Chip factories need a sealed, static-dissipative box that carries 25 silicon wafers of 300 mm between process tools: a front opening pod with a door that the tool removes. One scratch, particle or spark can spoil a wafer worth far more than the pod.

Overhead hoists carry it and set it down a few millimetres off; operators also lift it two-handed, in gloves. The tool's port clamps it, opens the door and flushes the pod with nitrogen. Operators read a lot card and slot marks on the back; readers there pick up a radio identity, and ports feel a code on the underside. The pod is washed in deionised water with the door off and must drain. Filters are renewed yearly without dismantling it.

The maker is a precision plastics moulder with a clean assembly room. It has no bonding or welding line and buys its metal parts.

Positions are from the wafers' axis, positive toward the door.

| Item | Target or limit |
|---|---|
| Volume | 20,000 a year |
| Wafer slots | SEMI E1.9, pitch 10 mm, first 44 mm above port |
| Port pins | SEMI E57: (±115, 80), (0, −120) mm |
| Port clamp | 175 N down, on the centreline at 9 or 69 mm |
| Door | SEMI E62: 365 × 307 mm, face at 166 mm; two keys at ±129 mm turn 90° with at most 1.7 N m |
| Hoist grip | SEMI E47.1: 142 mm square, underside 331 mm above port |
| Storage bay | 460 wide, 390 mm deep |
| Empty mass | 5.5 kg at most |
| Lifting, by hoist or hand | 3 × full weight |
| Purge | 25 l/min at 10 mbar or less, nozzles at (±81, −141) mm |
| Enclosure and wafer contacts | 10⁵ to 10¹² ohms per square |
| Washing and drying | up to 70 °C |
| Production cost | 250 euros at most |

# The design

**Eight kilograms, held from above, below and the side**

Twenty-five wafers weigh 3.2 kg. With an empty pod of about 5 kg that makes 8.2 kg, or 80 N, so the lifting case is 240 N at the hoist and 120 N at each hand. On the port, the clamp adds 175 N. With the clamp at 69 mm, the two front pins share 175 × 189/200 = 165 N of it and about 48 N of weight, or some 107 N each. The underside hangs 1.5 mm clear of the port, and the clamp must not pull it down that far.

**One box without a seam**

A body in two halves would be easier to mould, but its seam would run about 1.2 m round a section of 327 × 276 mm. Without a bonding line, that is a second long gasket beside the wafers. I mould the shell in one piece, with 3.5 mm walls, round rear corners and 1 degree of draft toward the door, so that one deep core leaves through the front.

The material is carbon-filled polycarbonate, which stays stiff at 70 °C. Polypropylene is cheaper but about half as stiff. I estimate that the clamp pulls the lowest face down by 0.8 mm in polycarbonate; twice that would touch the port.

**Touching a wafer only at its edge**

Shelves moulded into the shell would save two parts, but either the wafers would touch polycarbonate or the whole shell would have to be PEEK, at many times the price per kilogram. So two separate combs of carbon-filled PEEK slide in from the front, onto four brackets and two pegs a side, and clip in place.

A wafer is set down on four low beads that rise outward by 1 degree, so only its edge touches. Simply pressing it back along the beads would hold it, but it would rub whenever the hoist shakes. Instead, sprung fingers on the door push each wafer 3.2 mm back and up two 55 degree ramps into V notches, 45 degrees either side of the rear. It rises 2.1 mm and hangs clear of the shelves. I estimate the push at 2.5 N, against a wafer's weight of 1.25 N.

**A door that pulls itself shut**

Each key must move two bolts. A crank of 11 mm radius would give the 11 mm stroke in a quarter turn, but it rests at only one end. At the other, 5 degrees of play in the key costs 11 × sin 5° = 1 mm, and a withdrawn bolt lies only 0.7 mm inside the door's edge. I use a flat cam with two curved tracks that rest for 10 degrees at each end. A leaf spring drops into a notch in its rim, to keep shaking from turning it.

Each bolt ends in an 8 mm roller that enters a window in the door frame by about 6.8 mm. It rolls over the window's edge and draws the door in. The latch lies outside the gasket, so its wear dust stays away from the wafers. Resting wafers reach 6 mm past the door's inner face, so the door's middle is hollow and the latches sit on either side.

The gasket is a fluororubber lip, 5.6 mm high in a 4 mm gap. It bends by 1.6 mm, or 29%. A solid cord squeezed as far would push much harder on the door.

**Nitrogen in, no dust back**

Each nozzle meets a rubber grommet holding an umbrella valve and a porous tube, 15 × 100 mm. Air leaves through two filter discs with 44 mm free. At 25 l/min, or 417 cm³/s, the 83 cm² of tube above the floor pass 5 cm/s and the discs' 30 cm² pass 14 cm/s. At 1 mbar per 5 cm/s that costs about 1 and 3 mbar. Valves open at 4 and bores take about 1, so the path takes some 9 mbar, plus whatever holds the valves' flaps up at full flow.

Filters fitted from inside would mean emptying the pod. These grommets push into the floor from below, through holes in the base.

**Flange, handles and landing gear**

The hoist grip stands some 27 mm above the roof. Moulded with the shell, it would need slides from the sides under a 142 mm square. As its own part it takes four screws. Each carries 60 N over 6.6 mm of full thread, or 60/(π × 4.2 × 6.6) = 0.7 MPa.

Each handle hooks into a loop high on the shell and is screwed to the base at its foot. A large gloved finger is some 23 mm thick and would jam in a gap of 18 mm, so the grip stands 28 mm off the shell. If the foot took all 120 N, the 30.5 mm offset would bend the 4 mm strap to about 23 MPa at its knee. If the top took it, the 4.5 mm wall of the guard above the hand would see about 16 MPa.

The base plate carries the conveyor rails, clamp ledges and sensing pads. Each ledge is 4.5 mm thick and boxed by ribs between two screws. V grooves moulded into the base would save three parts, but polycarbonate would then wear on the steel pins. Three identical PEEK grooves take that wear, and are clamped directly to the shell, which holds the wafers.

The card holder is clear polycarbonate, so that the slot marks show through it.

**What 20,000 a year asks of the shapes**

At this volume moulds pay for themselves, and nearly every piece is injection moulded:

- The shell needs slides for roof, floor and sides. Its sprue, like the door's, stands in a shallow dimple and is milled off.
- The door parts at its front face, with slides for the bolt slots.
- Covers, flange, base and grooves come from plain two-part tools.
- The handles are cored into ribs, so that thick grips do not sink.
- The combs are drawn sideways, so their shelves taper.
- Cams and arms have their gates away from running faces.
- Gasket and grommets are compression moulded in dissipative fluororubber, parted clear of the faces that seal.

Screws, brass inserts, roller pins, umbrella valves, filters and the glass radio tag are bought.

**Putting it together**

1. On the bench, pin the rollers into the arms. Lay arms, cams and springs in the door, and screw on the covers. Press in the gasket and snap on the finger strip.
2. Melt the inserts into shell and handles. Slide in the combs and screw on the flange.
3. Hook in the handles, set the grooves on their spigots, and screw on the base with its tag and code plugs. Add the card holder.
4. Push the valves and filters in from below.
5. Draw the bolts back, put the door in and turn the keys.

**Check against the brief**

| Target | Verdict |
|---|---|
| Volume | To be confirmed: moulding suits it, but capacity is not yet checked |
| Slots | Met as drawn: 25 at 10 mm, first at 44 mm, shelf tips 252 mm apart. Sag under the clamp's pull to be tested |
| Port pins | Met in position |
| Clamp | To be tested: estimated sink 0.8 of 1.5 mm |
| Door size and face | Size met. Face missed by estimate: its middle is set back 0.25 mm, but may bow 0.5 mm when full, which is 0.25 mm too far. Stiffer ribs, whose number and thickness have to be worked out, must keep the bow well under 0.25 mm, which a full pod must show |
| Key torque | To be tested. Keys met in place and turn: ±129 mm, 90 degrees |
| Hoist grip | Met: 142 mm square, at 331 mm |
| Bay | Met: 432 wide, 350.5 mm deep. That leaves 14 mm a side for the few by which a hoist may miss |
| Mass | Met: 4.96 kg |
| Lifting | To be tested, above all at the handles' narrow necks; the highest stress worked above is the strap's 23 MPa, under half of what the plastic bears |
| Purge | Nozzles met in place: (±81, −141) mm. Pressure not shown, and to be tested: the 9 mbar count the valves only as they open. Their maker's figure at 12.5 l/min each has to go into the sum; if that passes 10 mbar, they must be larger or softer |
| Resistance | Filters and card holder await the buyer's answer; the rest, rubber included, to be tested |
| 70 °C wash | To be tested. Drainage missed within the roof's ribs, which must be blown dry: a slit there would cut a rib that helps to carry the hoist's pull, so where they can open, and how much the others must then grow, has to be worked out. The flange's four screw cups and the sensing pads would hold water too, so each has a slot, in the pads beside the face that the port senses. A drain past the filter discs would let dust in, so they come out with their grommets for each wash |
| Cost | Not costed. Polycarbonate for the large parts, PEEK only at wafers, pins and latch, and repeated parts serve it |

Some weak spots remain:

- **Landing:** across a groove, the mouth reaches 12 mm from the centre line. Outward along the front grooves, the side of a 12 mm pin has only 4 mm before the end wall. Crooked landings need trials.
- **Grip:** about 28 mm lies behind it, 5 mm more than a large gloved finger. A pod could be dropped, so gloved trials must show that this is enough; the bay leaves 14 mm a side, less the few by which a hoist may miss, so there is little more to be had.
- **Static:** card holder, leaf springs and filters are not dissipative. None of them supports a wafer. Plain fluororubber would insulate too, and the rubber is part of the enclosure, so gasket, grommets and umbrella valves are of a carbon-filled, dissipative grade. It may be stiffer, so trials must show that the umbrella valves still open at 4 mbar. I ask the buyer whether filters and card holder count too.
- **Labour:** 38 screws are the price of having no bonding line.

Open points, not yet in the model that follows:

- **Holding up release:** drains within the roof's ribs, stiffer door ribs, the valves' pressure at full flow, and the buyer's answer on filters and card holder.

design.py (build123d, millimetres) builds the pieces and their assembly, and ends with product, the parts list, where each made piece names the folder of its shop programs. Its other words: bodies: what moves as one, the first standing still; joins: how the copies of a body hold; joints: a tree, each at 0 in the pose drawn; after: joints that move first; holds_by: the pair that keeps a setting, or hand, or load; flexible: thin and springy; stops: copies that meet at the end of a range; followers: pushed along until they touch; order: each copy with the way it comes from, and how far; show: about six seconds of the product at work; comes_out: pulls right out; pushed: stays until it is moved on; bends: pressed aside as the other moves; carries: the load of its use; yearly: how many are made in a year; spec: the ratings, loads, sizes and flows of such a product; aside: pushed off its place meanwhile. Part 1 of 2:

FILE: design.py
import math
from functools import cache

from build123d import *


DRAFT = 1
SLOPE = math.tan(math.radians(DRAFT))
CUT = Mode.SUBTRACT
ON_BASE = (Align.CENTER, Align.CENTER, Align.MIN)
PLAY = 0.2


def both(*places):
    """These places, and their mirror images across x = 0."""
    return [(side * x, y) for x, y in places for side in (1, -1)]


def symmetric(*half):
    """A whole outline from its right half."""
    return [*half, *((-x, y) for x, y in reversed(half) if x)]


def span(x0, x1, y0, y1):
    return [(x0, y0), (x1, y0), (x1, y1), (x0, y1)]


# The origin is on the wafers' axis; the plane of the coupling pins' feet lies under the rails and pads, which hang clear of the load port
DATUM = -1.5
# Wafer slots, SEMI E1.9
WAFER_D, WAFER_T, SLOTS, PITCH, FIRST_SLOT = 300, 0.775, 25, 10, DATUM + 44
SLOT_Z = [FIRST_SLOT + PITCH * i for i in range(SLOTS)]
# Kinematic coupling, SEMI E57
PINS, GROOVE_APEX = [*both((115, 80)), (0, -120)], DATUM + 14.5
# Door interface, SEMI E62
FRONT, DOOR_Z, DOOR_W, DOOR_H = 166, DATUM + 166.5, 365, 307
KEY_X, KEY_SLOT, KEY_TURN = 129, (5.3, 14), 90
REGISTER, REGISTER_D, REGISTER_DEEP, LEAD = (70, -105), 9.2, 12, 1
# Robotic flange, SEMI E47.1
FLANGE, FLANGE_TOP, FLANGE_UNDER, FLANGE_CHAMFER = 142, 337, DATUM + 331, 7
CONE_D, CONE_WALL, DRAIN_D = 35, 4.5, 4  # the 45 degree cone, across at the flange's underside
NOTCH, ORIENTING_NOTCHES = 6, {0: [50], 90: [-30], 180: [30], 270: [-30, 50]}

# Screws
TAP_D, TAP_L, PILOT_D, TAP_CLEAR, TAP_HEAD_ROOM, TAP_SEAT = 4.2, 13, 3.6, 4.6, 8.8, 3
M5, M5_L, M5_CLEAR, M5_HEAD_ROOM, INSERT_D, INSERT_L = 5, 8, 5.5, 10, 6, 6
BOSS_D, CUP_D, PILOT_DEEP = 10, 13, 13

# Shell; heights and width at the rear, from where they open by the draft
WALL, REAR, SIDE, FLOOR, ROOF, CORNER_R, EDGE_R = 3.5, -171, 163.5, 24, 300, 90, 8
STEP, LEDGE = 125, 140
# Door frame sections: y, half width, half height, corner radius
FRAME_OUT = [(123, 158, 130, 10), (STEP, 177, 149.5, 18), (135, 177.5, 150, 18.5), (136.5, 189.5, 160.5, 30),
             (162, 190, 161, 30.5), (162.5, 195, 165, 35), (FRONT, 195, 165, 35)]
THROAT = [(126.5, 154.5, 126.5, 7), (128.5, 173.5, 146, 14.5), (LEDGE, 174, 146.5, 15)]
MOUTH = [(LEDGE, 185.5, 156.5, 26), (FRONT, 186, 157, 26.5)]
LEAD_IN = [(FRONT - 9, 182.5, 153.5, 24), (FRONT - 3, 185, 156, 26.5)]
GUIDES_X, GUIDES_Z, BOLT_PAD = 60, 100, (38, 17)
RAIL_X, RAIL_OUT, RAMP_END, RIB, RIB_Y, RIB_TOP, GUSSET_X, POST_X = 66, 6.5, -88, 2.6, 48, 314.5, 21, 45
FLANGE_POSTS, POST_Z, CONE_Z = both((POST_X, -RIB_Y), (POST_X, RIB_Y)), 316, 320
TICK_X, TICK_SHORT, TICK_LONG, DIMPLE_D, DIMPLE_FLAT, DIMPLE_DEEP = 62, 2.5, 5.5, 16, 10, 0.8
LUG_X, LUG_Z, LUG_TOP, LUG_HALF, LUG_WALL = 190, 294, 305, 12, 3.3

# Under the floor: coupling grooves, the posts beside each clamp ledge, and ribs that join them
GROOVE_L, GROOVE_SKIRT, GROOVE_Z, GROOVE_TOP = 48, (53, 29), GROOVE_APEX - 12, GROOVE_APEX + 3
GROOVE_EAR, GROOVE_EAR_W, GROOVE_EAR_Z, SPIGOT_D, SPIGOT_HOLE = 34.5, 13, (6.5, 9.5), 6.85, 7
GROOVES = [Location((0.9 * x, 0.9 * y, 0), math.degrees(math.atan2(y, x))) for x, y in PINS]
GROOVE_POSTS = [tuple((groove * Pos(way * GROOVE_EAR, 0)).position)[:2] for way in (-1, 1) for groove in GROOVES]
GROOVE_SEAT = GROOVE_EAR_Z[0] - 2.5
CLAMP_HOLE, CLAMPS_Y, CLAMP_TOP, CLAMP_REACH, CLAMP_POST_X = (30, 14), (0, 60), 7, 16, 22
CLAMP_POSTS = [(CLAMP_POST_X, y + CLAMP_REACH) for y in CLAMPS_Y]
CORNER_POST, BASE_JOINT, FLOOR_RIB_Z = (139, -72), 9, 10.5
BASE_POSTS = both(CORNER_POST, *CLAMP_POSTS)

# Purge: two inlets, each with a check valve and a filter tube, and two open breathers with filter discs
# At 25 l/min the tubes pass 5 cm/s; valves 4, filter tubes 1, bores 1 and breathers 3 mbar make 9 mbar
INLETS, INLET_D, INLET_BORE, INLET_TOP = both((81, -141)), 23, 19, 22
NOSE_D, NOSE_Z, COLLAR_TOP, SEAT_D, SEAT_H, SEAT_WEB, STEM_D, VENT_R = 16, 1, 7.5, 15, 8, 1.5, 2.6, 3.4
VENTS, VENT_D, FLAP_R, FLAP_T, FLAP_PRELOAD, TUBE_L, TUBE_WALL = 6, 2.4, 5.5, 0.4, 0.3, 100, 2
BREATHERS, BREATHER_D, BREATHER_BORE, BREATHER_TOP, DISC_D, DISC_T, DISC_Z = both((130, CLAMP_REACH)), 57, 52, 20.5, 47, 1, 13
GRILLE = [span(-23.5, -15, -9, 9), span(-11, -2, -20, 20), span(2, 11, -20, 20), span(15, 23.5, -9, 9)]

# Wafer supports
SLOT_BOTTOM, SHELF_TIP, SHELF_WAIST, SHELF_FRONT, SHELF_T, BEAD_Y, COMB_WALL = 151.5, 126, 141, 78, 2.6, 70, 2
STOP_R, STOP_ANGLE, STOP_H = 151, 29, 1
# The shut door pushes each wafer up a ramp into a V; so lifted, the stack is centred on the door, which works either way up, as does its retainer
SET_DOWN, V_DEEP, RAMP, V_HIGH = 151.75, 0.5, 55, DOOR_Z - SLOT_Z[SLOTS // 2]
BACKSTOP, TAIL_X, TAIL_Y, COMB_R, COMB_Z = SET_DOWN + V_DEEP, 99, -123, 120, (34, 291)
BRACKET_Z, BRACKET_T, BRACKET_FRONT = (74, 134, 194, 254), 2.5, -98
EAR_Z, EAR_H, EAR_T, PEG_X, PEG_Y, PEG_D = (BRACKET_Z[0], BRACKET_Z[-1]), 22, 3, 169.5, 130, 4
CLIP_X, CLIP_L, CLIP_T, CLIP_CATCH = 146, 30, 2, 1

# Base plate
PLATE, RIM_H, FIELD_UNDER, FIELD_TOP = 3, 8, 2.5, 5.5
BASE_X, BASE_CUT_Y, BASE_CUT_X, BASE_FRONT, RAIL_IN, RAIL_FRONT = 195, -98, 122, 134, 174, 158
FIELD = symmetric((56, -158), (56, -112), (108, -112), (108, -157), (124, -157), (154, -126), (183, -89), (183, 128))
DRAIN = [(171, -68), (150, -88), (151, -110), (172, -87)]
RAIL_SLOT, RIM_RUNOUT, PORT_PAD_D = span(185, 191, -11, -5), 39, 31
LIGHTENING = [span(60, 150, -50, -22), span(36, 70, 88, 120)]
BASE_RIBS, BASE_RIB_TOP = [span(112, 152, -58, -55.5), span(118, 120.5, -150, -58)], 12.5
TOWER_X, TOWER_W, TOWER_H, BRIDGE_X, BRIDGE_W, BRIDGE_H = 116, 10, 16.5, 56, 20, 9
INFO_PADS, INFO_D = both((28, -147), (45, -147)), 9
PLUG_FINGER, PLUG_BARB = (4.2, 3), 0.7  # a finger's reach and width
PLUG_WINDOW = span(PLUG_FINGER[0] - 0.1, PLUG_FINGER[0] + 1, -PLUG_FINGER[1] / 2, PLUG_FINGER[1] / 2)
PLUG_NOTCH = span(-2.5, 2.5, -INFO_D, -INFO_D / 2)
SENSE_PADS, BASE_GATE = [*both((82, 22), (72, -95)), (0, -30)], (0, -50)
TAG_D, TAG_L, TAG_Y, TAG_Z, CRADLE_W, CRADLE_H = 3.85, 23, -166.5, 9.4, 36, 12.5  # tag
TAG_WINDOW, TAG_BARB = span(-4, 4, TAG_Y, TAG_Y + TAG_D / 2 + 0.05), TAG_Z + 1.5

# Handles; grip sections: z, y, half width, and its swell outside and inside the spine
GRIP = [(251, 37, 14, 11.5, 3), (215, 8, 16, 12.5, 5), (185, -8, 17, 12.5, 9), (158, -20, 11, 6, 4.5)]
GRIP_SLOTS, GRIP_PITCH, GRIP_FIRST, SPINE_X, LEG_X, STRAP = 14, 6.6, 162.4, 203, 172.5, 4
HANDLE_X, HANDLE_Y, HANDLE_JOINT, DOME_D, DOME_TOP, BRACKET_X = 178, (-47, 36), 21, 13.5, 47, (167.6, 188)
STRAP_R, NECK_Y, NECK_TOP, NECK_RIB, GUSSET_Z = 10, -18, 160, 5, 96
STRAP_LINE = [(LEG_X, HANDLE_JOINT), (LEG_X, 116), (SPINE_X, 127), (SPINE_X, NECK_TOP)]
STRAP_SIDE = [(-56, HANDLE_JOINT), (44, HANDLE_JOINT), (44, 50), (30, 113), (8, 135), (-11, NECK_TOP), (-29, NECK_TOP), (-23, 135), (-30, 113)]
HANDLE_POSTS = both(*((HANDLE_X, y) for y in HANDLE_Y))
GUARD = [(BRACKET_X[0], 261.5), (183.5, 261), (186, 251), (SPINE_X, 250.4), (216, 251), (216, 253.3), (190.5, 256), (187, 264), (BRACKET_X[0], 264.5)]

# Card holder, drawn upright: y is the height, z points away from the shell
CARD_Y, CARD_T, CARD_RIM, CARD_X, CARD_TOP, CARD_FOOT = -177, 2.5, 5, 64, 225.5, 3.5
CARD_SCREWS, CARD_HOLE_Z, CARD_HOLE_D, CARD_LEDGE = both((40, 130)), 128, 20, 46.5
CARD_SIDE = [(CARD_X - 4, CARD_FOOT), (CARD_X - 4, 15), (CARD_X, 24)]
CARD_WINDOW, CARD_DIP, DIP_R, CARD_WALL = symmetric((24.5, 49.5), (9.5, 80)), 10, 50, 1.8
CARD_LIP, CARD_LIP_T, CARD_FRAMES = 5, 1.5, [(53, 123, 92, 3.5), (45, 113, 80, 0.9)]  # half width, top, top of the lips, room under them
EJECTOR_MARKS = both((56, 215), (56, 168), (56, 37), (12, 39))

# Door; drawn lying on its inner face: z points to the load port
DOOR_T, DOOR_WALL, DOOR_R, PLATEAU, COVER_T = 22, 3, 24, (84, 137), 2.5
PLATEAU_TOP = DOOR_T - 0.25  # set back, since the retainer of a full pod bows it out
SEAL, SEAL_FOOT, SEAL_H = (176, 147, 17.5), (4, 2), 5.6  # centre line: half width, half height, radius
LIP_OUT, LIP_EDGE = 4.4, 0.5 - SEAL_H
CAM_R, CAM_Z, CAM_T, PIVOT_D, LOCKED_R, STROKE, FOLLOWER_D = 41, 10, 3, 15, 31.5, 11, 6
CAM_LUG, DETENT_RAMP, DWELL = (15.5, 1.5), 8.5, 10  # the stop lug's reach and half width; half width of a notch; degrees of rest at each end
ARM_W, ARM_H, ARM_Z, ARM_GUIDE = 24, 6.5, DOOR_WALL + PLAY, (46, 146)
ROLLER_D, AXLE_D, FORK_T, FORK_H = 8, 3, 4, 7.2
AXLE_Z, ROLLER_L = ROLLER_D / 2 + PLAY, ARM_W - 2 * FORK_T - 3 * PLAY
BOLT_TOP = ARM_Z + AXLE_Z + ROLLER_D / 2
ARM_KEEPERS_Y, ARM_RIB_PITCH, COVER_SEATS_X, COVER_DRAINS_X = (55, 130), 24, (6, 70), (52, 102, 152)
BOLT_SUNK, STOP_T, DETENT_PRELOAD = 1, 4, 0.8
ARM_L = DOOR_H / 2 - BOLT_SUNK - ROLLER_D / 2 + STROKE - LOCKED_R  # from follower to axle
DETENT_X, DETENT_Y, DETENT_H, DETENT_T, DETENT_DEEP, DETENT_PIN = 43.25, 40, 11, 1.6, 4, 4
COVER_SCREWS, COVER_JOINT = [(x, way * y) for x, y in ((35, 143.7), (100, 48), (160, 55), (162, 125)) for way in (1, -1)], 15
COVER_PILOTS = COVER_SCREWS[2:4]
DOOR_RIBS_Y, DOOR_RIB_Z, PRONGS_Y, PRONG, PRONG_BARB = range(-120, 121, 40), 8, (-105, -25, 25, 105), (5, 4), 0.25
SPINE_W, SPINE_Z, FINGER_X, FINGER_Z, FINGER_W, FINGER_T, FINGER_V, FINGER_BEND = 10, 5, 30, 1, 8, 1.1, 3.5, 2.5
HELD_Y = (WAFER_D / 2 - BACKSTOP) * math.sqrt(2)  # where the wafers' axis lies with the door shut
DOOR_BACK = FRONT - DOOR_T
DOOR = Location((0, DOOR_BACK, DOOR_Z), (-90, 0, 0))
HALVES = [Rot(0, 0, 0), Rot(0, 0, 180)]
LATCHES = [half * Pos(KEY_X, 0) for half in HALVES]


def posts(places, d, start, end, mode=Mode.ADD, plane=Plane.XY, draft=DRAFT):
    """Round bosses or cored holes: d across at start, narrowing toward end."""
    high = abs(end - start)
    with Locations(*(plane.location * Location((x, y, start), (180 * (end < start), 0, 0)) for x, y in places)):
        if draft:
            Cone(d / 2, d / 2 - high * math.tan(math.radians(draft)), high, align=ON_BASE, mode=mode)
        else:
            Cylinder(d / 2, high, align=ON_BASE, mode=mode)


def holes(places, d, start, end, plane=Plane.XY):
    posts(places, d, start, end, CUT, plane, 0)


def pads(outlines, start, end, mode=Mode.ADD, plane=Plane.XY, r=0, draft=DRAFT):
    """Pads or pockets: these outlines at start, narrowing toward end."""
    with BuildSketch(plane.offset(start)) as sketch:
        for outline in outlines:
            add(Face(Wire.make_polygon(outline)))
        if r:
            fillet(sketch.vertices(), r)
    extrude(sketch.sketch, end - start, dir=plane.z_dir, taper=draft, mode=mode)


def around(places, w, h):
    return [span(x - w / 2, x + w / 2, y - h / 2, y + h / 2) for x, y in places]


def web(a, b, thick):
    """The outline of a straight rib from a to b."""
    side = (Vector(b) - Vector(a)).normalized().rotate(Axis.Z, 90) * thick / 2
    return [tuple(p)[:2] for p in (Vector(a) - side, Vector(b) - side, Vector(b) + side, Vector(a) + side)]


def paired(*outlines):
    return [[(side * x, y) for x, y in outline][::side] for outline in outlines for side in (1, -1)]


def turned(*profile):
    with BuildPart() as part:
        with BuildSketch(Plane.XZ):
            Polygon(*profile, align=None)
        revolve(axis=Axis.Z)
    return part.part


def frame(rows):
    """A stretch of the door frame, through its sections."""
    with BuildPart() as part:
        for y, w, h, r in rows:
            with BuildSketch(Plane.XZ.offset(-y)), Locations((0, DOOR_Z)):
                RectangleRounded(2 * w, 2 * h, r)
        loft(ruled=True)
    return part.part


def opening(y):
    return (y - REAR) * SLOPE


def dimple(plane):
    """A hollow in which a sprue is cut off, under the face round it."""
    with Locations(plane.location * Pos(0, 0, -DIMPLE_DEEP)):
        Cone(DIMPLE_FLAT / 2, DIMPLE_D / 2, DIMPLE_DEEP, align=ON_BASE, mode=CUT)


def tub(inset, front):
    """The shell's body, or with an inset the room in it."""
    back, grow = REAR + inset, opening(front)
    with BuildPart() as part:
        with BuildSketch() as plan:
            Polygon(*symmetric((SIDE - inset, back), (SIDE - inset + grow, front)), align=None)
            fillet(plan.vertices().group_by(Axis.Y)[0], CORNER_R - inset)
        extrude(amount=FLANGE_TOP)
        split(bisect_by=Plane((0, REAR, ROOF - inset), z_dir=(0, SLOPE, -1)))
        split(bisect_by=Plane((0, REAR, FLOOR + inset), z_dir=(0, SLOPE, 1)))
        rims = part.faces().sort_by(Axis.Z)
        fillet([e for f in (rims[0], rims[-1]) for e in f.edges() if e.center().Y < front - 1], EDGE_R - inset)
    return part.part


@cache
def shell_room():
    with BuildPart() as part:
        add([tub(WALL, STEP + 2 * WALL), frame(THROAT), frame(MOUTH)])
    return part.part


def roof_rib(at, angle, profile, r, thick=RIB):
    """A drafted rib on the roof, from its side view; the profile's top corners are rounded."""
    foot = min(z for _, z in profile)
    with BuildPart() as part:
        with BuildSketch(Plane.XZ) as side:
            Polygon(*profile, align=None)
            fillet(side.vertices().filter_by(lambda v: v.Y > ROOF + 1), r)
        extrude(amount=thick, both=True)
        pads(around([(0, 0)], 4 * SIDE, thick), foot, FLANGE_UNDER, Mode.INTERSECT)
    return Location(at, angle) * part.part


def backstop_reach(out):
    """x - y on the 45 degree plane that lies so far behind the roots of the Vs."""
    return (BACKSTOP + out) * math.sqrt(2)


def bracket():
    """A shelf in the right rear corner; the backstop bears on its slanted edge, and the support's tail stands in its slot."""
    reach, inner, outer = backstop_reach(COMB_WALL), TAIL_X - PLAY / 2, TAIL_X + COMB_WALL + PLAY / 2
    plan = [(inner - 7, REAR), (SIDE, REAR), (SIDE, BRACKET_FRONT), (reach + BRACKET_FRONT, BRACKET_FRONT), (outer, outer - reach), (outer, TAIL_Y - 0.5),
            (inner, TAIL_Y - 0.5), (inner, TAIL_Y + 3), (inner - 2, TAIL_Y + 5), (inner - 6, TAIL_Y + 5)]
    with BuildPart() as part:
        pads([span(0, 2 * SIDE, -BRACKET_T / 2, BRACKET_T / 2)], -REAR - WALL, -BRACKET_FRONT, plane=Plane.XZ, draft=0.5)
        pads([plan], -BRACKET_T, BRACKET_T, Mode.INTERSECT, draft=0)
        add(Pos(0, 0, -DOOR_Z) * tub(WALL / 2, STEP), mode=Mode.INTERSECT)
    return part.part


def floor_ribs():
    """The right half of the ribs that carry the clamp's pull from the two ledges to the grooves and the walls."""
    (centre, front), (inner, _, rear, outer, _, back) = CLAMP_POSTS, GROOVE_POSTS
    x, y = BREATHERS[0]
    wall, sill = SIDE - 3, STEP + 1
    runs = [[(front[0], sill), front, centre, (centre[0], rear[1]), (18, back[1]), (18, REAR + EDGE_R)], [(-1, front[1]), front, inner, (inner[0], sill)],
            [(-1, y), (x - BREATHER_BORE / 2, y)], [centre, inner, (x - 19, y + 19)], [rear, (BASE_RIBS[1][0][0] - 3, rear[1])],
            [back, (18, back[1])], [(outer[0], sill), outer, (wall, outer[1])]]
    with BuildPart() as ribs:
        for run in runs:
            for a, b in zip(run, run[1:]):
                pads([web(a, b, RIB + PLAY)], FLOOR + 2, FLOOR_RIB_Z)
    return ribs.part


@cache
def make_shell():
    sunk, mid_roof = ROOF - WALL, ROOF + 1
    with BuildPart() as shell:
        add([tub(0, STEP + 2), frame(FRAME_OUT)])
        # Roof: two cross ribs, the rails' ramps, gussets, and the bosses under the flange
        for y in (-RIB_Y, RIB_Y):
            x = SIDE + opening(y) - 1
            add(roof_rib((0, y, 0), 0, symmetric((x, sunk - 2), (x - 1, RIB_TOP)), 11))
        for side in (1, -1):
            add(roof_rib((side * RAIL_X, 0, 0), 90, [(REAR - RAIL_OUT + 1, sunk - 3), (RIB_Y + 40, sunk - 3), (RIB_Y + 8, RIB_TOP - 1),
                                                     (RAMP_END, RIB_TOP - 1), (REAR - RAIL_OUT + 2, ROOF + 3)], 4, 3.2))
            add(roof_rib((side * (RAIL_X + 6), -RIB_Y, 0), -90 + side * 45, [(0, sunk), (44, sunk), (42, mid_roof), (4, RIB_TOP - 1.5), (0, RIB_TOP - 1.5)], 1))
            add(roof_rib((side * RAIL_X, REAR + 3, 0), 90 + side * 90, [(0, sunk - 1), (12, sunk - 1), (11, ROOF + 4), (0, ROOF + 4)], 3))
            add(roof_rib((side * POST_X, 0, 0), 90, symmetric((RIB_Y, sunk), (RIB_Y, POST_Z - PLAY)), 1))
            for x in (GUSSET_X, POST_X):
                add(roof_rib((side * x, -RIB_Y, 0), -90, [(0, sunk), (48, sunk), (46, mid_roof), (10, RIB_TOP - 0.5), (0, RIB_TOP - 0.5)], 1))
        posts(FLANGE_POSTS, BOSS_D + 0.5, sunk, POST_Z)
        holes(FLANGE_POSTS, PILOT_D, POST_Z, POST_Z - PILOT_DEEP)
        posts([(0, 0)], 19, sunk, CONE_Z - PLAY)
        posts([(0, 0)], 14, CONE_Z, ROOF + opening(0), CUT)
        # Slits let wash water out of the middle post and the cell round it, but only into the cells beside, which still hold it
        pads(around([(0, -8)], DRAIN_D, 8), CONE_Z, ROOF + opening(0), CUT)
        pads(around(both((POST_X, 10 - RIB_Y)), 2 * RIB, DRAIN_D), POST_Z, ROOF + opening(10 - RIB_Y) + PLAY, CUT)
        # Rear: rails, bosses and lugs for the card holder, slot ticks, and a dimple round the gate
        pads(around(both((RAIL_X, (FLOOR + ROOF) / 2)), 4, ROOF - FLOOR - 4), -REAR - 3, -REAR + RAIL_OUT, plane=Plane.XZ, r=1.5, draft=2)
        posts(CARD_SCREWS, INSERT_D + 6, -REAR - 1, -CARD_Y, plane=Plane.XZ)
        holes(CARD_SCREWS, INSERT_D, -CARD_Y, -CARD_Y - INSERT_L - 1, Plane.XZ)
        pads(paired(span(CARD_X - 4.5, RAIL_X - 1, CARD_TOP + 1, CARD_TOP + 3.5)), -REAR - 1, -REAR + RAIL_OUT - 0.5, plane=Plane.XZ)
        pads(paired(*(span(TICK_X - (TICK_SHORT if (i + 1) % 5 else TICK_LONG), TICK_X, z - 0.5, z + 0.5) for i, z in enumerate(SLOT_Z))),
             -REAR, -REAR - 0.4, CUT, Plane.XZ, draft=0)
        dimple(Plane.XZ.offset(-REAR).shift_origin((0, REAR, DOOR_Z)))
        # Sides: a loop for the top of each handle
        with BuildPart(mode=Mode.PRIVATE) as lug:
            pads([span(SIDE - 8, LUG_X, RIB_Y - LUG_HALF, RIB_Y + LUG_HALF)], LUG_Z, LUG_TOP, r=5)
            pads([span(SIDE - 20, LUG_X - LUG_WALL + 0.1, RIB_Y - LUG_HALF + LUG_WALL, RIB_Y + LUG_HALF - LUG_WALL)], LUG_TOP, LUG_Z, CUT, r=2)
        add([lug.part, lug.part.mirror(Plane.YZ)])
        # Floor: ribs, screw bosses, bosses with spigots for the grooves, and sockets for inlets and breathers
        add([right := floor_ribs(), right.mirror(Plane.YZ)])
        posts(BASE_POSTS, BOSS_D - 0.5, FLOOR + 2, BASE_JOINT)
        posts(GROOVE_POSTS, BOSS_D, FLOOR + 2, GROOVE_EAR_Z[1])
        posts(GROOVE_POSTS, SPIGOT_D, GROOVE_EAR_Z[1], GROOVE_EAR_Z[0] + PLAY, draft=0)
        for x, y in BASE_POSTS + GROOVE_POSTS:
            posts([(x, y)], PILOT_D + 0.15, GROOVE_EAR_Z[0], FLOOR - opening(y) + 0.8, CUT, draft=0.6)
        for places, d, bore, top in ((INLETS, INLET_D, INLET_BORE, INLET_TOP), (BREATHERS, BREATHER_D, BREATHER_BORE, BREATHER_TOP)):
            posts(places, d + 0.5, FLOOR + 2, COLLAR_TOP, draft=0.5)
            posts(places, bore + 0.1, COLLAR_TOP, top, CUT, draft=0.5)
        holes(INLETS, SEAT_D + PLAY, INLET_TOP, FLOOR + 5)
        for place in BREATHERS:
            pads(GRILLE, BREATHER_TOP, FLOOR + 2, CUT, Plane(place), draft=0)
        # Frame: a raised seat round each bolt window
        window = DOOR_BACK + ARM_Z - 1.5, DOOR_BACK + BOLT_TOP + 0.05
        top = FRAME_OUT[-1][2]
        for way in (1, -1):
            pads(around(both((KEY_X, sum(window) / 2)), *BOLT_PAD), DOOR_Z + way * (top - 6), DOOR_Z + way * top, r=2, draft=3)
            pads(paired(span(KEY_X - ARM_W / 2 - 2, KEY_X + ARM_W / 2 + 2, *window)), DOOR_Z + way * top, DOOR_Z + way * (top - 10), CUT, draft=0)
        add(shell_room(), mode=CUT)
        # Inside: bevelled ribs that centre the door, the lower ones closest, since it rests on them; brackets and pegs for the wafer supports
        x, z = (size / 2 - (FRONT - LEDGE) * SLOPE + PLAY for size in (DOOR_W, DOOR_H))
        pads(paired(*(span(x, x + 5, DOOR_Z + way * GUIDES_Z - 1.5, DOOR_Z + way * GUIDES_Z + 1.5) for way in (1, -1)),
                    *(span(GUIDES_X - 1.5, GUIDES_X + 1.5, DOOR_Z + way * z + PLAY / 2, DOOR_Z + way * (z + 5)) for way in (1, -1))),
             -LEDGE, -FRONT + 3, plane=Plane.XZ)
        add(frame(LEAD_IN), mode=CUT)
        with Locations(*((0, 0, z) for z in BRACKET_Z)):
            add([right := bracket(), right.mirror(Plane.YZ)])
        posts(both(*((PEG_X, z) for z in EAR_Z)), PEG_D, -STEP - 2, -PEG_Y - 4, plane=Plane.XZ)
    return shell.part


@cache
def make_flange():
    half, plate = FLANGE / 2, FLANGE_UNDER + PLATE
    with BuildPart() as flange:
        with BuildSketch(Plane.XY.offset(FLANGE_UNDER)) as plan:
            Rectangle(FLANGE, FLANGE)
            chamfer(plan.vertices(), FLANGE_CHAMFER)
            with Locations(*(Rot(0, 0, a) * Pos(x, -half) for a, xs in ORIENTING_NOTCHES.items() for x in (0, *xs))):
                RegularPolygon(NOTCH, 4, mode=CUT)
        extrude(amount=FLANGE_TOP - FLANGE_UNDER, taper=DRAFT)
        # The top is cored out between a rim and eight ribs
        with BuildSketch(Plane.XY.offset(FLANGE_TOP)):
            add(plan.sketch_local)
            offset(amount=-PLATE, kind=Kind.INTERSECTION)
            for angle in (0, 45, 90, 135):
                Rectangle(2 * FLANGE, 2, rotation=angle, mode=CUT)
        extrude(amount=plate - FLANGE_TOP, taper=DRAFT, mode=CUT)
        # The cone for the hoist's centring plug; it and each pocket drain through a hole
        r, up, down = CONE_D / 2, FLANGE_TOP - FLANGE_UNDER, FLANGE_UNDER - CONE_Z
        add(turned((0, CONE_Z), (r + CONE_WALL - down, CONE_Z), (r + CONE_WALL, FLANGE_UNDER), (r + up + 1.6, FLANGE_UNDER), (r + up + 1.5, FLANGE_TOP), (0, FLANGE_TOP)))
        add(turned((0, CONE_Z + PLATE), (r + PLATE - down, CONE_Z + PLATE), (r + up, FLANGE_TOP), (0, FLANGE_TOP)), mode=CUT)
        with PolarLocations(half / 2, 8, 22.5):
            holes([(0, 0)], DRAIN_D, FLANGE_UNDER, FLANGE_TOP)
        holes([(0, 0)], DRAIN_D, CONE_Z, FLANGE_UNDER)
        posts(FLANGE_POSTS, CUP_D, FLANGE_UNDER, POST_Z)
        pads(around(both((POST_X, 0)), PLATE, 20), FLANGE_UNDER, POST_Z)
        posts(FLANGE_POSTS, CUP_D, FLANGE_UNDER, FLANGE_TOP)
        posts(FLANGE_POSTS, TAP_HEAD_ROOM + 0.2, FLANGE_TOP, POST_Z + TAP_SEAT, CUT)
        holes(FLANGE_POSTS, TAP_CLEAR, POST_Z, FLANGE_UNDER)
        # A slot through the outer side of each screw cup, open below, drains it from above the screw's head
        pads(around(both(*((POST_X, way * (RIB_Y + 5.25)) for way in (1, -1))), DRAIN_D, 3.5), POST_Z, POST_Z + TAP_SEAT + 5, CUT)
    return flange.part


def grip_y(z):
    (z1, y1, *_), (z0, y0, *_) = next(pair for pair in zip(GRIP, GRIP[1:]) if z >= pair[1][0])
    return y0 + (y1 - y0) * (z - z0) / (z1 - z0)


@cache
def make_right_handle():
    inner, outer = BRACKET_X
    with BuildPart() as handle:
        # Grip: cored into ribs on both sides of a spine, with a web along the outside
        for z, y, half, out, back in GRIP:
            with BuildSketch(Plane.XY.offset(z)):
                with BuildLine():
                    EllipticalCenterArc((SPINE_X, y), out, half, start_angle=-90, arc_size=180)
                    EllipticalCenterArc((SPINE_X, y), back, half, start_angle=90, arc_size=180)
                make_face()
        loft()
        z = GRIP[-1][0]
        pads([[(SPINE_X - 10, z + 0.3), (SPINE_X - 10, z - 1), (SPINE_X + 10, z - 1), (SPINE_X + 10, z + 0.3), (SPINE_X, z)]], 0, 70, CUT, Plane.XZ, draft=0)
        slots = [(grip_y(z), z) for z in (GRIP_FIRST + GRIP_PITCH * i for i in range(GRIP_SLOTS))]
        pads(around([(y + way * 14, z) for y, z in slots for way in (1, -1)], 26, 4), SPINE_X + 14, SPINE_X + STRAP / 2, CUT, Plane.YZ, draft=2)
        pads(around(slots, 50, 4), SPINE_X - 14, SPINE_X - STRAP / 2, CUT, Plane.YZ, draft=2)
        # Strap and leg
        with BuildPart():
            with BuildSketch(Plane.XZ):
                with BuildLine():
                    FilletPolyline(*STRAP_LINE, radius=STRAP_R)
                trace(line_width=STRAP)
            extrude(amount=70, both=True)
            pads([STRAP_SIDE], SIDE, SPINE_X + STRAP, Mode.INTERSECT, Plane.YZ, draft=0)
        # Ribs stiffen the neck, and a gusset the bend under it
        _, knee, elbow, top = STRAP_LINE
        outside = [(LEG_X, GUSSET_Z), (LEG_X + 1, GUSSET_Z), (SPINE_X + NECK_RIB, elbow[1]), (SPINE_X + NECK_RIB, top[1]), top, elbow, knee]
        inside = [elbow, top, (SPINE_X - NECK_RIB + 1, top[1]), (SPINE_X - NECK_RIB + 1, elbow[1] - 2)]
        for profile, root, tip, thick in ((outside, LEG_X, SPINE_X + NECK_RIB, 3), (inside, SPINE_X, LEG_X, 2.5)):
            with BuildPart():
                pads([profile], 0, -2 * NECK_Y, plane=Plane.XZ, draft=0)
                pads(around([(NECK_Y, elbow[1])], thick, 2 * elbow[1]), root, tip, Mode.INTERSECT, Plane.YZ, draft=0.6)
        # Domed bosses over the base's posts
        for y in HANDLE_Y:
            with BuildPart() as dome:
                r = DOME_D / 2
                pads([[(SIDE - 8, y - r - 0.6), (HANDLE_X + r, y - r + 0.2), (HANDLE_X + r, y + r - 0.2), (SIDE - 8, y + r + 0.6)]], HANDLE_JOINT, DOME_TOP, r=r - 0.5, draft=0)
                fillet(dome.faces().sort_by(Axis.Z)[-1].edges(), r - 0.8)
                split(bisect_by=Plane.YZ.offset(LEG_X))
        holes([(HANDLE_X, y) for y in HANDLE_Y], INSERT_D, HANDLE_JOINT, HANDLE_JOINT + INSERT_L + 1)
        posts([(HANDLE_X, y) for y in HANDLE_Y], INSERT_D, HANDLE_JOINT + INSERT_L + 1, DOME_TOP - 4, CUT)
        # Guard over the hand, and the hollow bracket whose tongue enters the shell's loop
        with BuildPart():
            pads([GUARD], 0, -2 * RIB_Y, plane=Plane.XZ, r=1, draft=0)
            pads([span(SIDE - 10, GUARD[4][0], GRIP[0][1] - 16, RIB_Y + 10.5)], GRIP[1][0], LUG_Z, Mode.INTERSECT, r=12, draft=0)
        with BuildPart() as hollow:
            pads([span(RIB_Y - 10, RIB_Y + 10, GUARD[2][1] + 1, LUG_Z)], inner, outer, plane=Plane.YZ, draft=0.5)
            fillet(hollow.faces().sort_by(Axis.X)[-1].edges().filter_by(Axis.Z), 5)
            pads([[(SIDE, 245), (SIDE, 263), (185, 262.5), (187.5, 252.5), (187.5, 245)]], 0, -70, CUT, Plane.XZ, draft=0)
        with BuildPart() as tongue:
            half = LUG_HALF - LUG_WALL - 2 * PLAY
            pads([span(RIB_Y - half, RIB_Y + half, LUG_Z - 2, LUG_TOP)], inner, LUG_X - LUG_WALL - PLAY, plane=Plane.YZ, draft=0.5)
            fillet(tongue.faces().sort_by(Axis.X)[-1].edges().filter_by(Axis.Z), 2)
        pads([span(RIB_Y - 7, RIB_Y + 7, GUARD[-1][1] + 1, LUG_Z - PLATE), span(RIB_Y - 5.5, RIB_Y + 5.5, LUG_Z, LUG_TOP - 2.5)], inner, outer - 4, CUT, Plane.YZ, r=1.5)
    return handle.part


def make_left_handle():
    return make_right_handle().mirror(Plane.YZ)


@cache
def make_base_plate():
    with BuildPart() as base:
        with BuildSketch() as plan:
            with BuildLine():
                Polyline((0, REAR), (BASE_CUT_X, REAR))
                SagittaArc((BASE_CUT_X, REAR), (BASE_X, BASE_CUT_Y), -3.5)
                Polyline((BASE_X, BASE_CUT_Y), (BASE_X, RAIL_FRONT), (RAIL_IN, RAIL_FRONT), (RAIL_IN, BASE_FRONT), (0, BASE_FRONT))
                mirror(about=Plane.YZ)
            make_face()
            fillet(plan.vertices().filter_by(lambda v: abs(v.X) > RAIL_IN + 1 and v.Y > 0), 9)
        extrude(amount=RIM_H, taper=DRAFT)
        # The conveyor rails' rims, which run out along the cut corners
        with BuildSketch(Plane.XY.offset(RIM_H)):
            add(plan.sketch_local)
            offset(amount=-PLATE, kind=Kind.INTERSECTION)
            with Locations((0, RAIL_FRONT)):
                Rectangle(2 * (RAIL_IN + 4), 3 * (RAIL_FRONT - BASE_FRONT))
        extrude(amount=PLATE - RIM_H, taper=DRAFT, mode=CUT)
        pads([[(BASE_CUT_Y, RIM_H), (REAR - 1, RIM_H), (REAR - 1, PLATE), (BASE_CUT_Y - RIM_RUNOUT, PLATE)]], -BASE_X, BASE_X, CUT, Plane.YZ, draft=0)
        # Raised field, hollow underneath, inside the flat border that runs on a conveyor
        with BuildSketch(Plane.XY.offset(PLATE)) as field:
            Polygon(*FIELD, align=None)
            with Locations(*INLETS):
                Circle(PORT_PAD_D / 2)
        extrude(amount=FIELD_TOP - PLATE)
        with BuildSketch():
            add(field.sketch_local)
            offset(amount=-PLATE, kind=Kind.INTERSECTION)
        extrude(amount=FIELD_UNDER, mode=CUT)
        pads(paired(DRAIN, RAIL_SLOT, *LIGHTENING), 0, FIELD_TOP, CUT, r=2, draft=0)
        # Rear edge: notches with their walls, bridges for the card holder's feet, the tag's cradle
        pads(around(both((TOWER_X, REAR + 5)), TOWER_W + 5, 10), FIELD_UNDER, TOWER_H)
        pads(around(both((TOWER_X, REAR)), TOWER_W, 15), TOWER_H, 0, CUT, r=3)
        pads(around(both((BRIDGE_X, REAR + 4)), BRIDGE_W, 8), FIELD_UNDER, BRIDGE_H)
        pads(around(both((BRIDGE_X, REAR + 4)), BRIDGE_W - 5, 10), PLATE, BRIDGE_H - 2.5, CUT, draft=0)
        pads(around(both((BRIDGE_X, REAR + 4)), BRIDGE_W - 5, 8), 0, PLATE, CUT, draft=0)
        behind, ahead, barb = TAG_Y - TAG_D / 2, TAG_Y + TAG_D / 2 + 0.05, TAG_BARB
        pads([span(-CRADLE_W / 2, CRADLE_W / 2, REAR + 0.1, behind), *paired(span(TAG_L / 2 + PLAY, TAG_L / 2 + 2.2, behind - 1, ahead + 1))], PLATE, CRADLE_H)
        pads(paired(span(6, 8, behind - 1, ahead + 1)), PLATE, TAG_Z - TAG_D / 2)
        pads([[(ahead, PLATE), (ahead + 1.4, PLATE), (ahead + 1.1, CRADLE_H), (ahead, CRADLE_H), (ahead - 0.5, barb + 0.4), (ahead - 0.5, barb), (ahead, barb)]], -4, 4, plane=Plane.YZ, draft=0)
        pads([TAG_WINDOW], 0, PLATE, CUT, draft=0)
        # A thick ledge ahead of each hole for the port's clamp, boxed by ribs between two screws
        w, h = (size / 2 for size in CLAMP_HOLE)
        for y in CLAMPS_Y:
            pads([span(-CLAMP_POST_X, CLAMP_POST_X, y + h - 4, y + CLAMP_REACH)], FIELD_TOP, CLAMP_TOP, draft=0)
            pads([web(*both((CLAMP_POST_X, y + CLAMP_REACH)), RIB), *paired(web((w + 3, y - h), (w + 3, y + CLAMP_REACH), RIB))], FIELD_TOP, BASE_JOINT - PLAY)
        pads(around([(0, y) for y in CLAMPS_Y], *CLAMP_HOLE), 0, CLAMP_TOP, CUT, r=4, draft=0)
        # Posts for the shell, the grooves and the handles
        for places, seat, top in ((BASE_POSTS, BASE_JOINT - TAP_SEAT, BASE_JOINT), (GROOVE_POSTS, GROOVE_SEAT, GROOVE_EAR_Z[0])):
            posts(places, CUP_D + 0.5, FIELD_TOP, top)
            posts(places, TAP_HEAD_ROOM, 0, seat, CUT)
            holes(places, TAP_CLEAR, 0, top)
        posts(HANDLE_POSTS, DOME_D + 0.7, PLATE, HANDLE_JOINT)
        posts(HANDLE_POSTS, M5_HEAD_ROOM + 0.6, 0, HANDLE_JOINT - CARD_T, CUT)
        holes(HANDLE_POSTS, M5_CLEAR, 0, HANDLE_JOINT)
        # What the load port meets: grooves, info and sensing pads, and holes through which the grommets are changed
        for groove in GROOVES:
            pads(around([(0, 0)], GROOVE_SKIRT[0] + 1, GROOVE_SKIRT[1] + 1), 0, FIELD_TOP, CUT, Plane(groove), draft=0)
        for places, d in ((INLETS, INLET_D), (BREATHERS, BREATHER_D)):
            holes(places, d + 3 * PLAY, 0, FIELD_TOP)
        posts(INFO_PADS, INFO_D + 4.5, FIELD_TOP, BRIDGE_H)
        holes(INFO_PADS, INFO_D, 0, BRIDGE_H)
        posts(SENSE_PADS, 15, FIELD_UNDER, 0)
        posts(SENSE_PADS, 10, FIELD_TOP, FIELD_UNDER, CUT)
        # Each sensing pad's hollow drains through a slot beside the sensed face
        pads(around([(x, y + 7.25) for x, y in SENSE_PADS], DRAIN_D, 6.5), FIELD_TOP, FIELD_UNDER, CUT, draft=0)
        pads(paired(*BASE_RIBS), FIELD_TOP, BASE_RIB_TOP)
    return base.part


@cache
def make_groove():
    # A 90 degree V for one coupling pin; its ears, one with a hole and one with a slot, are clamped on the shell's spigots
    length, width = GROOVE_SKIRT
    with BuildPart() as groove:
        with BuildSketch(Plane.YZ):
            Polygon(*symmetric((width / 2, GROOVE_Z), (width / 2, GROOVE_Z + 1.5), (1, GROOVE_TOP)), align=None)
        extrude(amount=length / 2, both=True)
        with BuildSketch(Plane.XY.offset(GROOVE_EAR_Z[0])):
            SlotCenterToCenter(2 * GROOVE_EAR, GROOVE_EAR_W)
            with Locations((GROOVE_EAR, 0)):
                Circle(SPIGOT_HOLE / 2, mode=CUT)
            with Locations((-GROOVE_EAR, 0)):
                SlotCenterToCenter(0.8, SPIGOT_HOLE, mode=CUT)
        extrude(amount=GROOVE_EAR_Z[1] - GROOVE_EAR_Z[0])
        for z in (GROOVE_Z, GROOVE_APEX - 0.3):
            with BuildSketch(Plane.XY.offset(z)):
                Rectangle(GROOVE_L - z / 20, 2 * (GROOVE_APEX - z))
        loft(mode=CUT)
    return groove.part


@cache
def make_card_holder():
    face = CARD_T
    with BuildPart() as holder:
        with BuildSketch() as plan:
            Polygon(*symmetric(*CARD_SIDE, (CARD_X, CARD_TOP)), align=None)
            with Locations((0, CARD_TOP - CARD_DIP + DIP_R)):
                Circle(DIP_R, mode=CUT)
            top = plan.vertices().group_by(Axis.Y)[-1].sort_by(Axis.X)
            fillet(top[1:3], 20)
            fillet([top[0], top[3]], 2)
        extrude(amount=face)
        # Rims along both edges, outward and toward the shell
        edge = [*CARD_SIDE, (CARD_X, CARD_TOP - 2)]
        pads(paired([*edge, *((x - CARD_WALL, y) for x, y in reversed(edge))]), face, face + CARD_RIM)
        gap = REAR - CARD_Y - PLAY
        pads(paired(span(CARD_X - CARD_WALL, CARD_X - 0.2, 36, CARD_TOP - 2)), 0, -gap)
        pads(around(both((BRIDGE_X - 2, CARD_FOOT + 1.4)), 10, 2.8), 0, -gap - 7)
        # Two nested card frames, each with lips over windows
        for x, top, lip, room in CARD_FRAMES:
            pads(paired(span(x, x + CARD_WALL, lip, top), span(6, x + CARD_WALL, top - CARD_WALL, top)), face, face + 1, draft=0)
            under, over = face + room, face + room + CARD_LIP_T
            pads(paired([(x, face), (x + CARD_WALL, face), (x + CARD_WALL - 0.1, over), (x - CARD_LIP, over), (x - CARD_LIP, under), (x - 0.1, under)]), 1 - CARD_LEDGE, -lip, plane=Plane.XZ, draft=0)
            pads(paired(span(x - CARD_LIP, x, CARD_LEDGE - 1, lip)), 0, face, CUT, draft=0)
        top = CARD_FRAMES[1][1]
        pads(paired([(0, top - 9), (4, top - 8), (7.5, top - CARD_WALL), (6, top), (3, top - 6.5), (0, top - 7)]), face, face + 1, draft=0)
        # Ledge for the cards, middle rib, round hole with its collar, window and slits
        x = CARD_FRAMES[0][0] + CARD_WALL
        pads([span(-x, x, CARD_LEDGE - 3, CARD_LEDGE - 0.9)], face, face + CARD_RIM)
        pads([span(-1.2, 1.2, CARD_FOOT, CARD_LEDGE - 2), span(-6, 6, 12, 33.5)], face, face + 2, draft=0)
        posts([(0, CARD_HOLE_Z)], CARD_HOLE_D + 4, 0, -gap)
        posts([(0, CARD_HOLE_Z)], CARD_HOLE_D + 2 * gap * SLOPE, -gap, 0, CUT)
        holes([(0, CARD_HOLE_Z)], CARD_HOLE_D, 0, face + 1)
        pads([CARD_WINDOW], 0, face, CUT, r=2.5, draft=0)
        pads([span(-0.9, 0.9, CARD_WINDOW[1][1] - 1, top - 9), span(-4, 4, 14, 31.5)], face + 2, 0, CUT)
        holes(CARD_SCREWS, M5_CLEAR, 0, face)
        holes(EJECTOR_MARKS, 8, 0, 0.2)
    return holder.part


def comb_line(out):
    """The support's wall in plan: straight beside the wafer, at 45 degrees as its backstop, and straight again as its tail."""
    x, tail, reach = SLOT_BOTTOM + out, TAIL_X + out, backstop_reach(out)
    return [(x, SHELF_FRONT), (x, x - reach), (tail, tail - reach), (tail, TAIL_Y)]


def slot():
    """One shelf and its backstop, with the resting wafer's underside at z = 0."""
    line = comb_line(COMB_WALL / 2)[:3]
    bead_x = math.sqrt((WAFER_D / 2) ** 2 - BEAD_Y**2)
    crest = lambda x: (x - bead_x) * SLOPE
    root, tip = SLOT_BOTTOM + 1, SHELF_TIP
    with BuildPart() as shelf:
        pads([[(tip, crest(tip) - 0.4), (tip, -crest(tip) - SHELF_T + 0.2), (root, -crest(root) - SHELF_T + 0.2), (root, crest(root) - 0.4)]], -100, 100, plane=Plane.XZ, draft=0)
        # Two low beads carry the wafer's edge, and a stop along that edge keeps it in when the door is off
        for y in (-BEAD_Y, BEAD_Y):
            for x in (tip, root):
                with BuildSketch(Plane.YZ.offset(x)), Locations((y, crest(x) - 0.4)):
                    Trapezoid(3, 0.8, 40)
            loft()
        along = lambda y: ((STOP_R - 0.3 - y * math.sin(math.radians(STOP_ANGLE))) / math.cos(math.radians(STOP_ANGLE)), y)
        pads([[along(BEAD_Y + 1), (root + 2, BEAD_Y), (root + 2, SHELF_FRONT - 0.5), along(SHELF_FRONT - 1)]], -0.6, STOP_H, plane=Plane(Pos(0, 0, crest(0)) * Rot(0, -DRAFT, 0)), draft=25)
        with BuildSketch(Plane.XY.offset(-5)) as plan:
            Polygon(*line, (line[-1][0], SHELF_FRONT - 2), align=None)
            fillet(plan.vertices().sort_by_distance(line[1])[0], COMB_R + COMB_WALL / 2)
            with BuildLine():
                ThreePointArc((tip - 1, 5 - BEAD_Y), (SHELF_WAIST, 0), (tip - 1, BEAD_Y - 5))
                Line((tip - 1, BEAD_Y - 5), (tip - 1, 5 - BEAD_Y))
            make_face(mode=CUT)
        extrude(amount=10, dir=(0, 0, 1), mode=Mode.INTERSECT)
    # The ramp leads down from the V to the shelf's level; above the V the wafer has room to be set down
    lean, foot = math.tan(math.radians(90 - RAMP)), -0.4
    toe, top = BACKSTOP - (V_HIGH - foot) * lean, V_HIGH + V_DEEP / lean
    section = [(toe, foot), (toe, foot - 0.5), (SET_DOWN, foot - 2), (SET_DOWN, top - PITCH), (BACKSTOP, V_HIGH - PITCH), (BACKSTOP + 1, V_HIGH - PITCH), (BACKSTOP + 1, V_HIGH), (BACKSTOP, V_HIGH)]
    with BuildPart() as backstop:
        pads([section], -20, 20, plane=Plane(Rot(90, 0, 0)).rotated((0, 0, -45)), draft=0)
        pads([span(TAIL_X, SLOT_BOTTOM, TAIL_Y, BRACKET_FRONT - 2)], -PITCH, PITCH, Mode.INTERSECT, draft=0)
    return shelf.part, backstop.part


@cache
def make_right_support():
    # A comb of 25 slots; it slides onto the shell's brackets and pegs until its clip drops into the breather's grille
    (x0, y0), *_ = comb_line(COMB_WALL / 2)
    shelf, backstop = slot()
    with BuildPart() as support:
        with BuildSketch(Plane.XY.offset(COMB_Z[0])) as plan:
            Polygon(*comb_line(0), *reversed(comb_line(COMB_WALL)), align=None)
            for out in (0, COMB_WALL):
                fillet(plan.vertices().sort_by_distance(comb_line(out)[1])[0], COMB_R + out)
        extrude(amount=COMB_Z[1] - COMB_Z[0], dir=(0, 0, 1))
        with Locations(*((0, 0, z) for z in SLOT_Z)):
            add([shelf, backstop])
        with Locations((0, 0, SLOT_Z[-1] + PITCH)):
            add(backstop.split(Plane.XY.offset(COMB_Z[1] - SLOT_Z[-1] - PITCH), Keep.BOTTOM))
        # A fork on the lowest bracket and a round hole on the lower peg set the height; the upper peg has a slot
        z, gap = BRACKET_Z[0], BRACKET_T / 2 - (TAIL_Y - REAR - WALL) * SLOPE / 2 + 0.1
        pads([[(TAIL_Y + dy, z + way * dz) for dy, dz in ((0, gap), (-5, gap), (-8, gap + 2), (-8, gap + 4), (0, gap + 8))] for way in (1, -1)],
             TAIL_X, TAIL_X + COMB_WALL, plane=Plane.YZ, draft=0)
        ear = [(x0 - 1, y0 - 2), (x0 + 1, y0 - 10), (PEG_X - 4.7, PEG_Y), (PEG_X + 3.7, PEG_Y), (PEG_X + 3.7, PEG_Y + EAR_T), (PEG_X - 7, PEG_Y + EAR_T), (x0 - 1, y0)]
        for z, long in zip(EAR_Z, (0, 1.5)):
            pads([ear], z - EAR_H / 2, z + EAR_H / 2, draft=0)
            with BuildSketch(Plane.XZ.offset(-PEG_Y)), Locations((PEG_X, z)):
                SlotOverall(PEG_D + 0.1 + long, PEG_D + 0.1, rotation=90) if long else Circle(PEG_D / 2 + 0.05)
            extrude(amount=-EAR_T, mode=CUT)
        # The clip; lifting its tip frees the support
        catch = BREATHERS[0][1] + GRILLE[-1][2][1] - PLAY
        floor = FLOOR + WALL - opening(catch)
        root, under, low = catch - CLIP_L, floor + 1.8, floor - CLIP_CATCH
        pads([[(root - 6, COMB_Z[0] + 2), (root - 3, under), (catch - 8, under), (catch - 1, low), (catch, low), (catch, under), (catch + 5, under), (catch + 5, under + CLIP_T),
               (root + 1, under + CLIP_T), (root, under + CLIP_T + 1), (root - 1, COMB_Z[0] + 2)]], x0, CLIP_X, plane=Plane.YZ, draft=0.5)
    return support.part


def make_left_support():
    return make_right_support().mirror(Plane.YZ)

@cache
def make_door():
    # A tray for the latches round a hollow plateau, into which the wafers reach
    under, skin = DOOR_T - COVER_T, PLATEAU_TOP - DOOR_WALL
    w, h, r = SEAL
    with BuildPart() as door:
        with BuildSketch(Plane.XY.offset(DOOR_T)):
            RectangleRounded(DOOR_W, DOOR_H, DOOR_R)
        extrude(amount=-DOOR_T, taper=DRAFT)
        with BuildSketch(Plane.XY.offset(DOOR_T)):
            RectangleRounded(DOOR_W - 2 * DOOR_WALL + 0.6, DOOR_H - 2 * DOOR_WALL + 0.6, DOOR_R - DOOR_WALL + 0.3)
        extrude(amount=DOOR_WALL - DOOR_T, taper=DRAFT, mode=CUT)
        pads(around([(0, 0)], 2 * PLATEAU[0], 2 * PLATEAU[1]), DOOR_WALL, PLATEAU_TOP, r=8)
        pads(around([(0, 0)], 2 * (PLATEAU[0] - DOOR_WALL), 2 * (PLATEAU[1] - DOOR_WALL)), 0, skin, CUT, r=5)
        fillet(door.edges().filter_by_position(Axis.Z, DOOR_WALL, skin + 0.1).filter_by(Plane.XY), 1)
        # Two low walls make the gasket's groove
        with BuildSketch():
            for out, mode in ((1.5, Mode.ADD), (0, CUT)):
                RectangleRounded(2 * (w + SEAL_FOOT[0] / 2 + out), 2 * (h + SEAL_FOOT[0] / 2 + out), r + SEAL_FOOT[0] / 2 + out, mode=mode)
            for out, mode in ((0, Mode.ADD), (1.5, CUT)):
                RectangleRounded(2 * (w - SEAL_FOOT[0] / 2 - out), 2 * (h - SEAL_FOOT[0] / 2 - out), r - SEAL_FOOT[0] / 2 - out, mode=mode)
        extrude(amount=-SEAL_FOOT[1])
        # Ribs across the plateau carry the retainer, which snaps onto four split prongs
        pads(around([(0, y) for y in DOOR_RIBS_Y], 2 * PLATEAU[0] - DOOR_WALL, 2), skin, DOOR_RIB_Z)
        x, barb = PRONG[0] / 2, SPINE_Z - 0.05
        prong = [(x - 1.7, skin), (x + PRONG_BARB, skin), (x, DOOR_RIB_Z), (x, barb), (x + PRONG_BARB, barb), (x + PRONG_BARB, barb - 0.3), (x - 0.5, barb - 1.3), (x - 1.4, barb - 1.3)]
        for y in PRONGS_Y:
            with BuildPart():
                pads(paired(prong), -y - PRONG[1], -y + PRONG[1], plane=Plane.XZ, draft=0)
                pads(around([(0, y)], SPINE_W, PRONG[1] + PLAY), skin, 0, Mode.INTERSECT, draft=0.6)
        posts([(0, 0)], DIMPLE_D, skin, skin - DIMPLE_DEEP)
        dimple(Plane.XY.offset(PLATEAU_TOP))
        # A hole and a slot for the port's registration pins, each with a lead-in
        x, y = REGISTER
        posts([REGISTER], REGISTER_D + 5.5, PLATEAU_TOP - 1, PLATEAU_TOP - REGISTER_DEEP - 2.5)
        holes([REGISTER], REGISTER_D, PLATEAU_TOP, PLATEAU_TOP - REGISTER_DEEP)
        posts([REGISTER], REGISTER_D + 2 * LEAD, PLATEAU_TOP, PLATEAU_TOP - 2 * LEAD, CUT, draft=30)
        for grow, start, deep, draft, mode in ((5.5, 1, REGISTER_DEEP + 2.5, DRAFT, Mode.ADD), (0.4, 0, REGISTER_DEEP, DRAFT, CUT), (2 * LEAD, 0, 2 * LEAD, 30, CUT)):
            with BuildSketch(Plane.XY.offset(PLATEAU_TOP - start)), Locations((-x, -y)):
                SlotCenterToCenter(3, REGISTER_D + grow, rotation=math.degrees(math.atan2(y, x)))
            extrude(amount=start - deep, taper=draft, mode=mode)
        # Latch pivots, cam stops, detent pins, arm guides, bolt slots, and seats for the covers
        posts(both((KEY_X, 0)), PIVOT_D, DOOR_WALL, CAM_Z - PLAY)
        posts(both((KEY_X, 0)), PIVOT_D - 4.5, CAM_Z, DOOR_WALL, CUT)
        near = CAM_LUG[1] - (CAM_Z - DOOR_WALL) * SLOPE
        for latch in (latch * half for latch in LATCHES for half in HALVES):
            for way in (1, -1):
                pads([span(PIVOT_D / 2 + 3.5, CAM_LUG[0] + 0.5, *sorted((way * near, way * (near + STOP_T))))], DOOR_WALL, CAM_Z - 1, plane=Plane(latch * Rot(0, 0, way * KEY_TURN / 2)))
        posts(both(*((KEY_X + DETENT_X, way * DETENT_Y) for way in (1, -1))), DETENT_PIN, DOOR_WALL, ARM_Z + DETENT_H, draft=0.5)
        beside = ARM_W / 2 + PLAY + 1
        pads(around(both(*((KEY_X + side * beside, way * sum(ARM_GUIDE) / 2) for side in (1, -1) for way in (1, -1))), 2, ARM_GUIDE[1] - ARM_GUIDE[0]), DOOR_WALL, ARM_Z + ARM_H)
        pads(around(both((KEY_X, DOOR_H / 2), (KEY_X, -DOOR_H / 2)), ARM_W + 2 * PLAY, 4 * DOOR_WALL), ARM_Z, BOLT_TOP + 2 * PLAY, CUT, draft=0)
        posts(both(*COVER_SCREWS), BOSS_D - 1, DOOR_WALL, COVER_JOINT)
        holes(both(*COVER_SCREWS), PILOT_D, COVER_JOINT, DOOR_WALL)
        pads(around(both(*((x, way * (PLATEAU[1] + DOOR_H / 2 - DOOR_WALL) / 2) for x in COVER_SEATS_X for way in (1, -1))), 2, DOOR_H / 2 - PLATEAU[1]), DOOR_WALL, under)
    return door.part
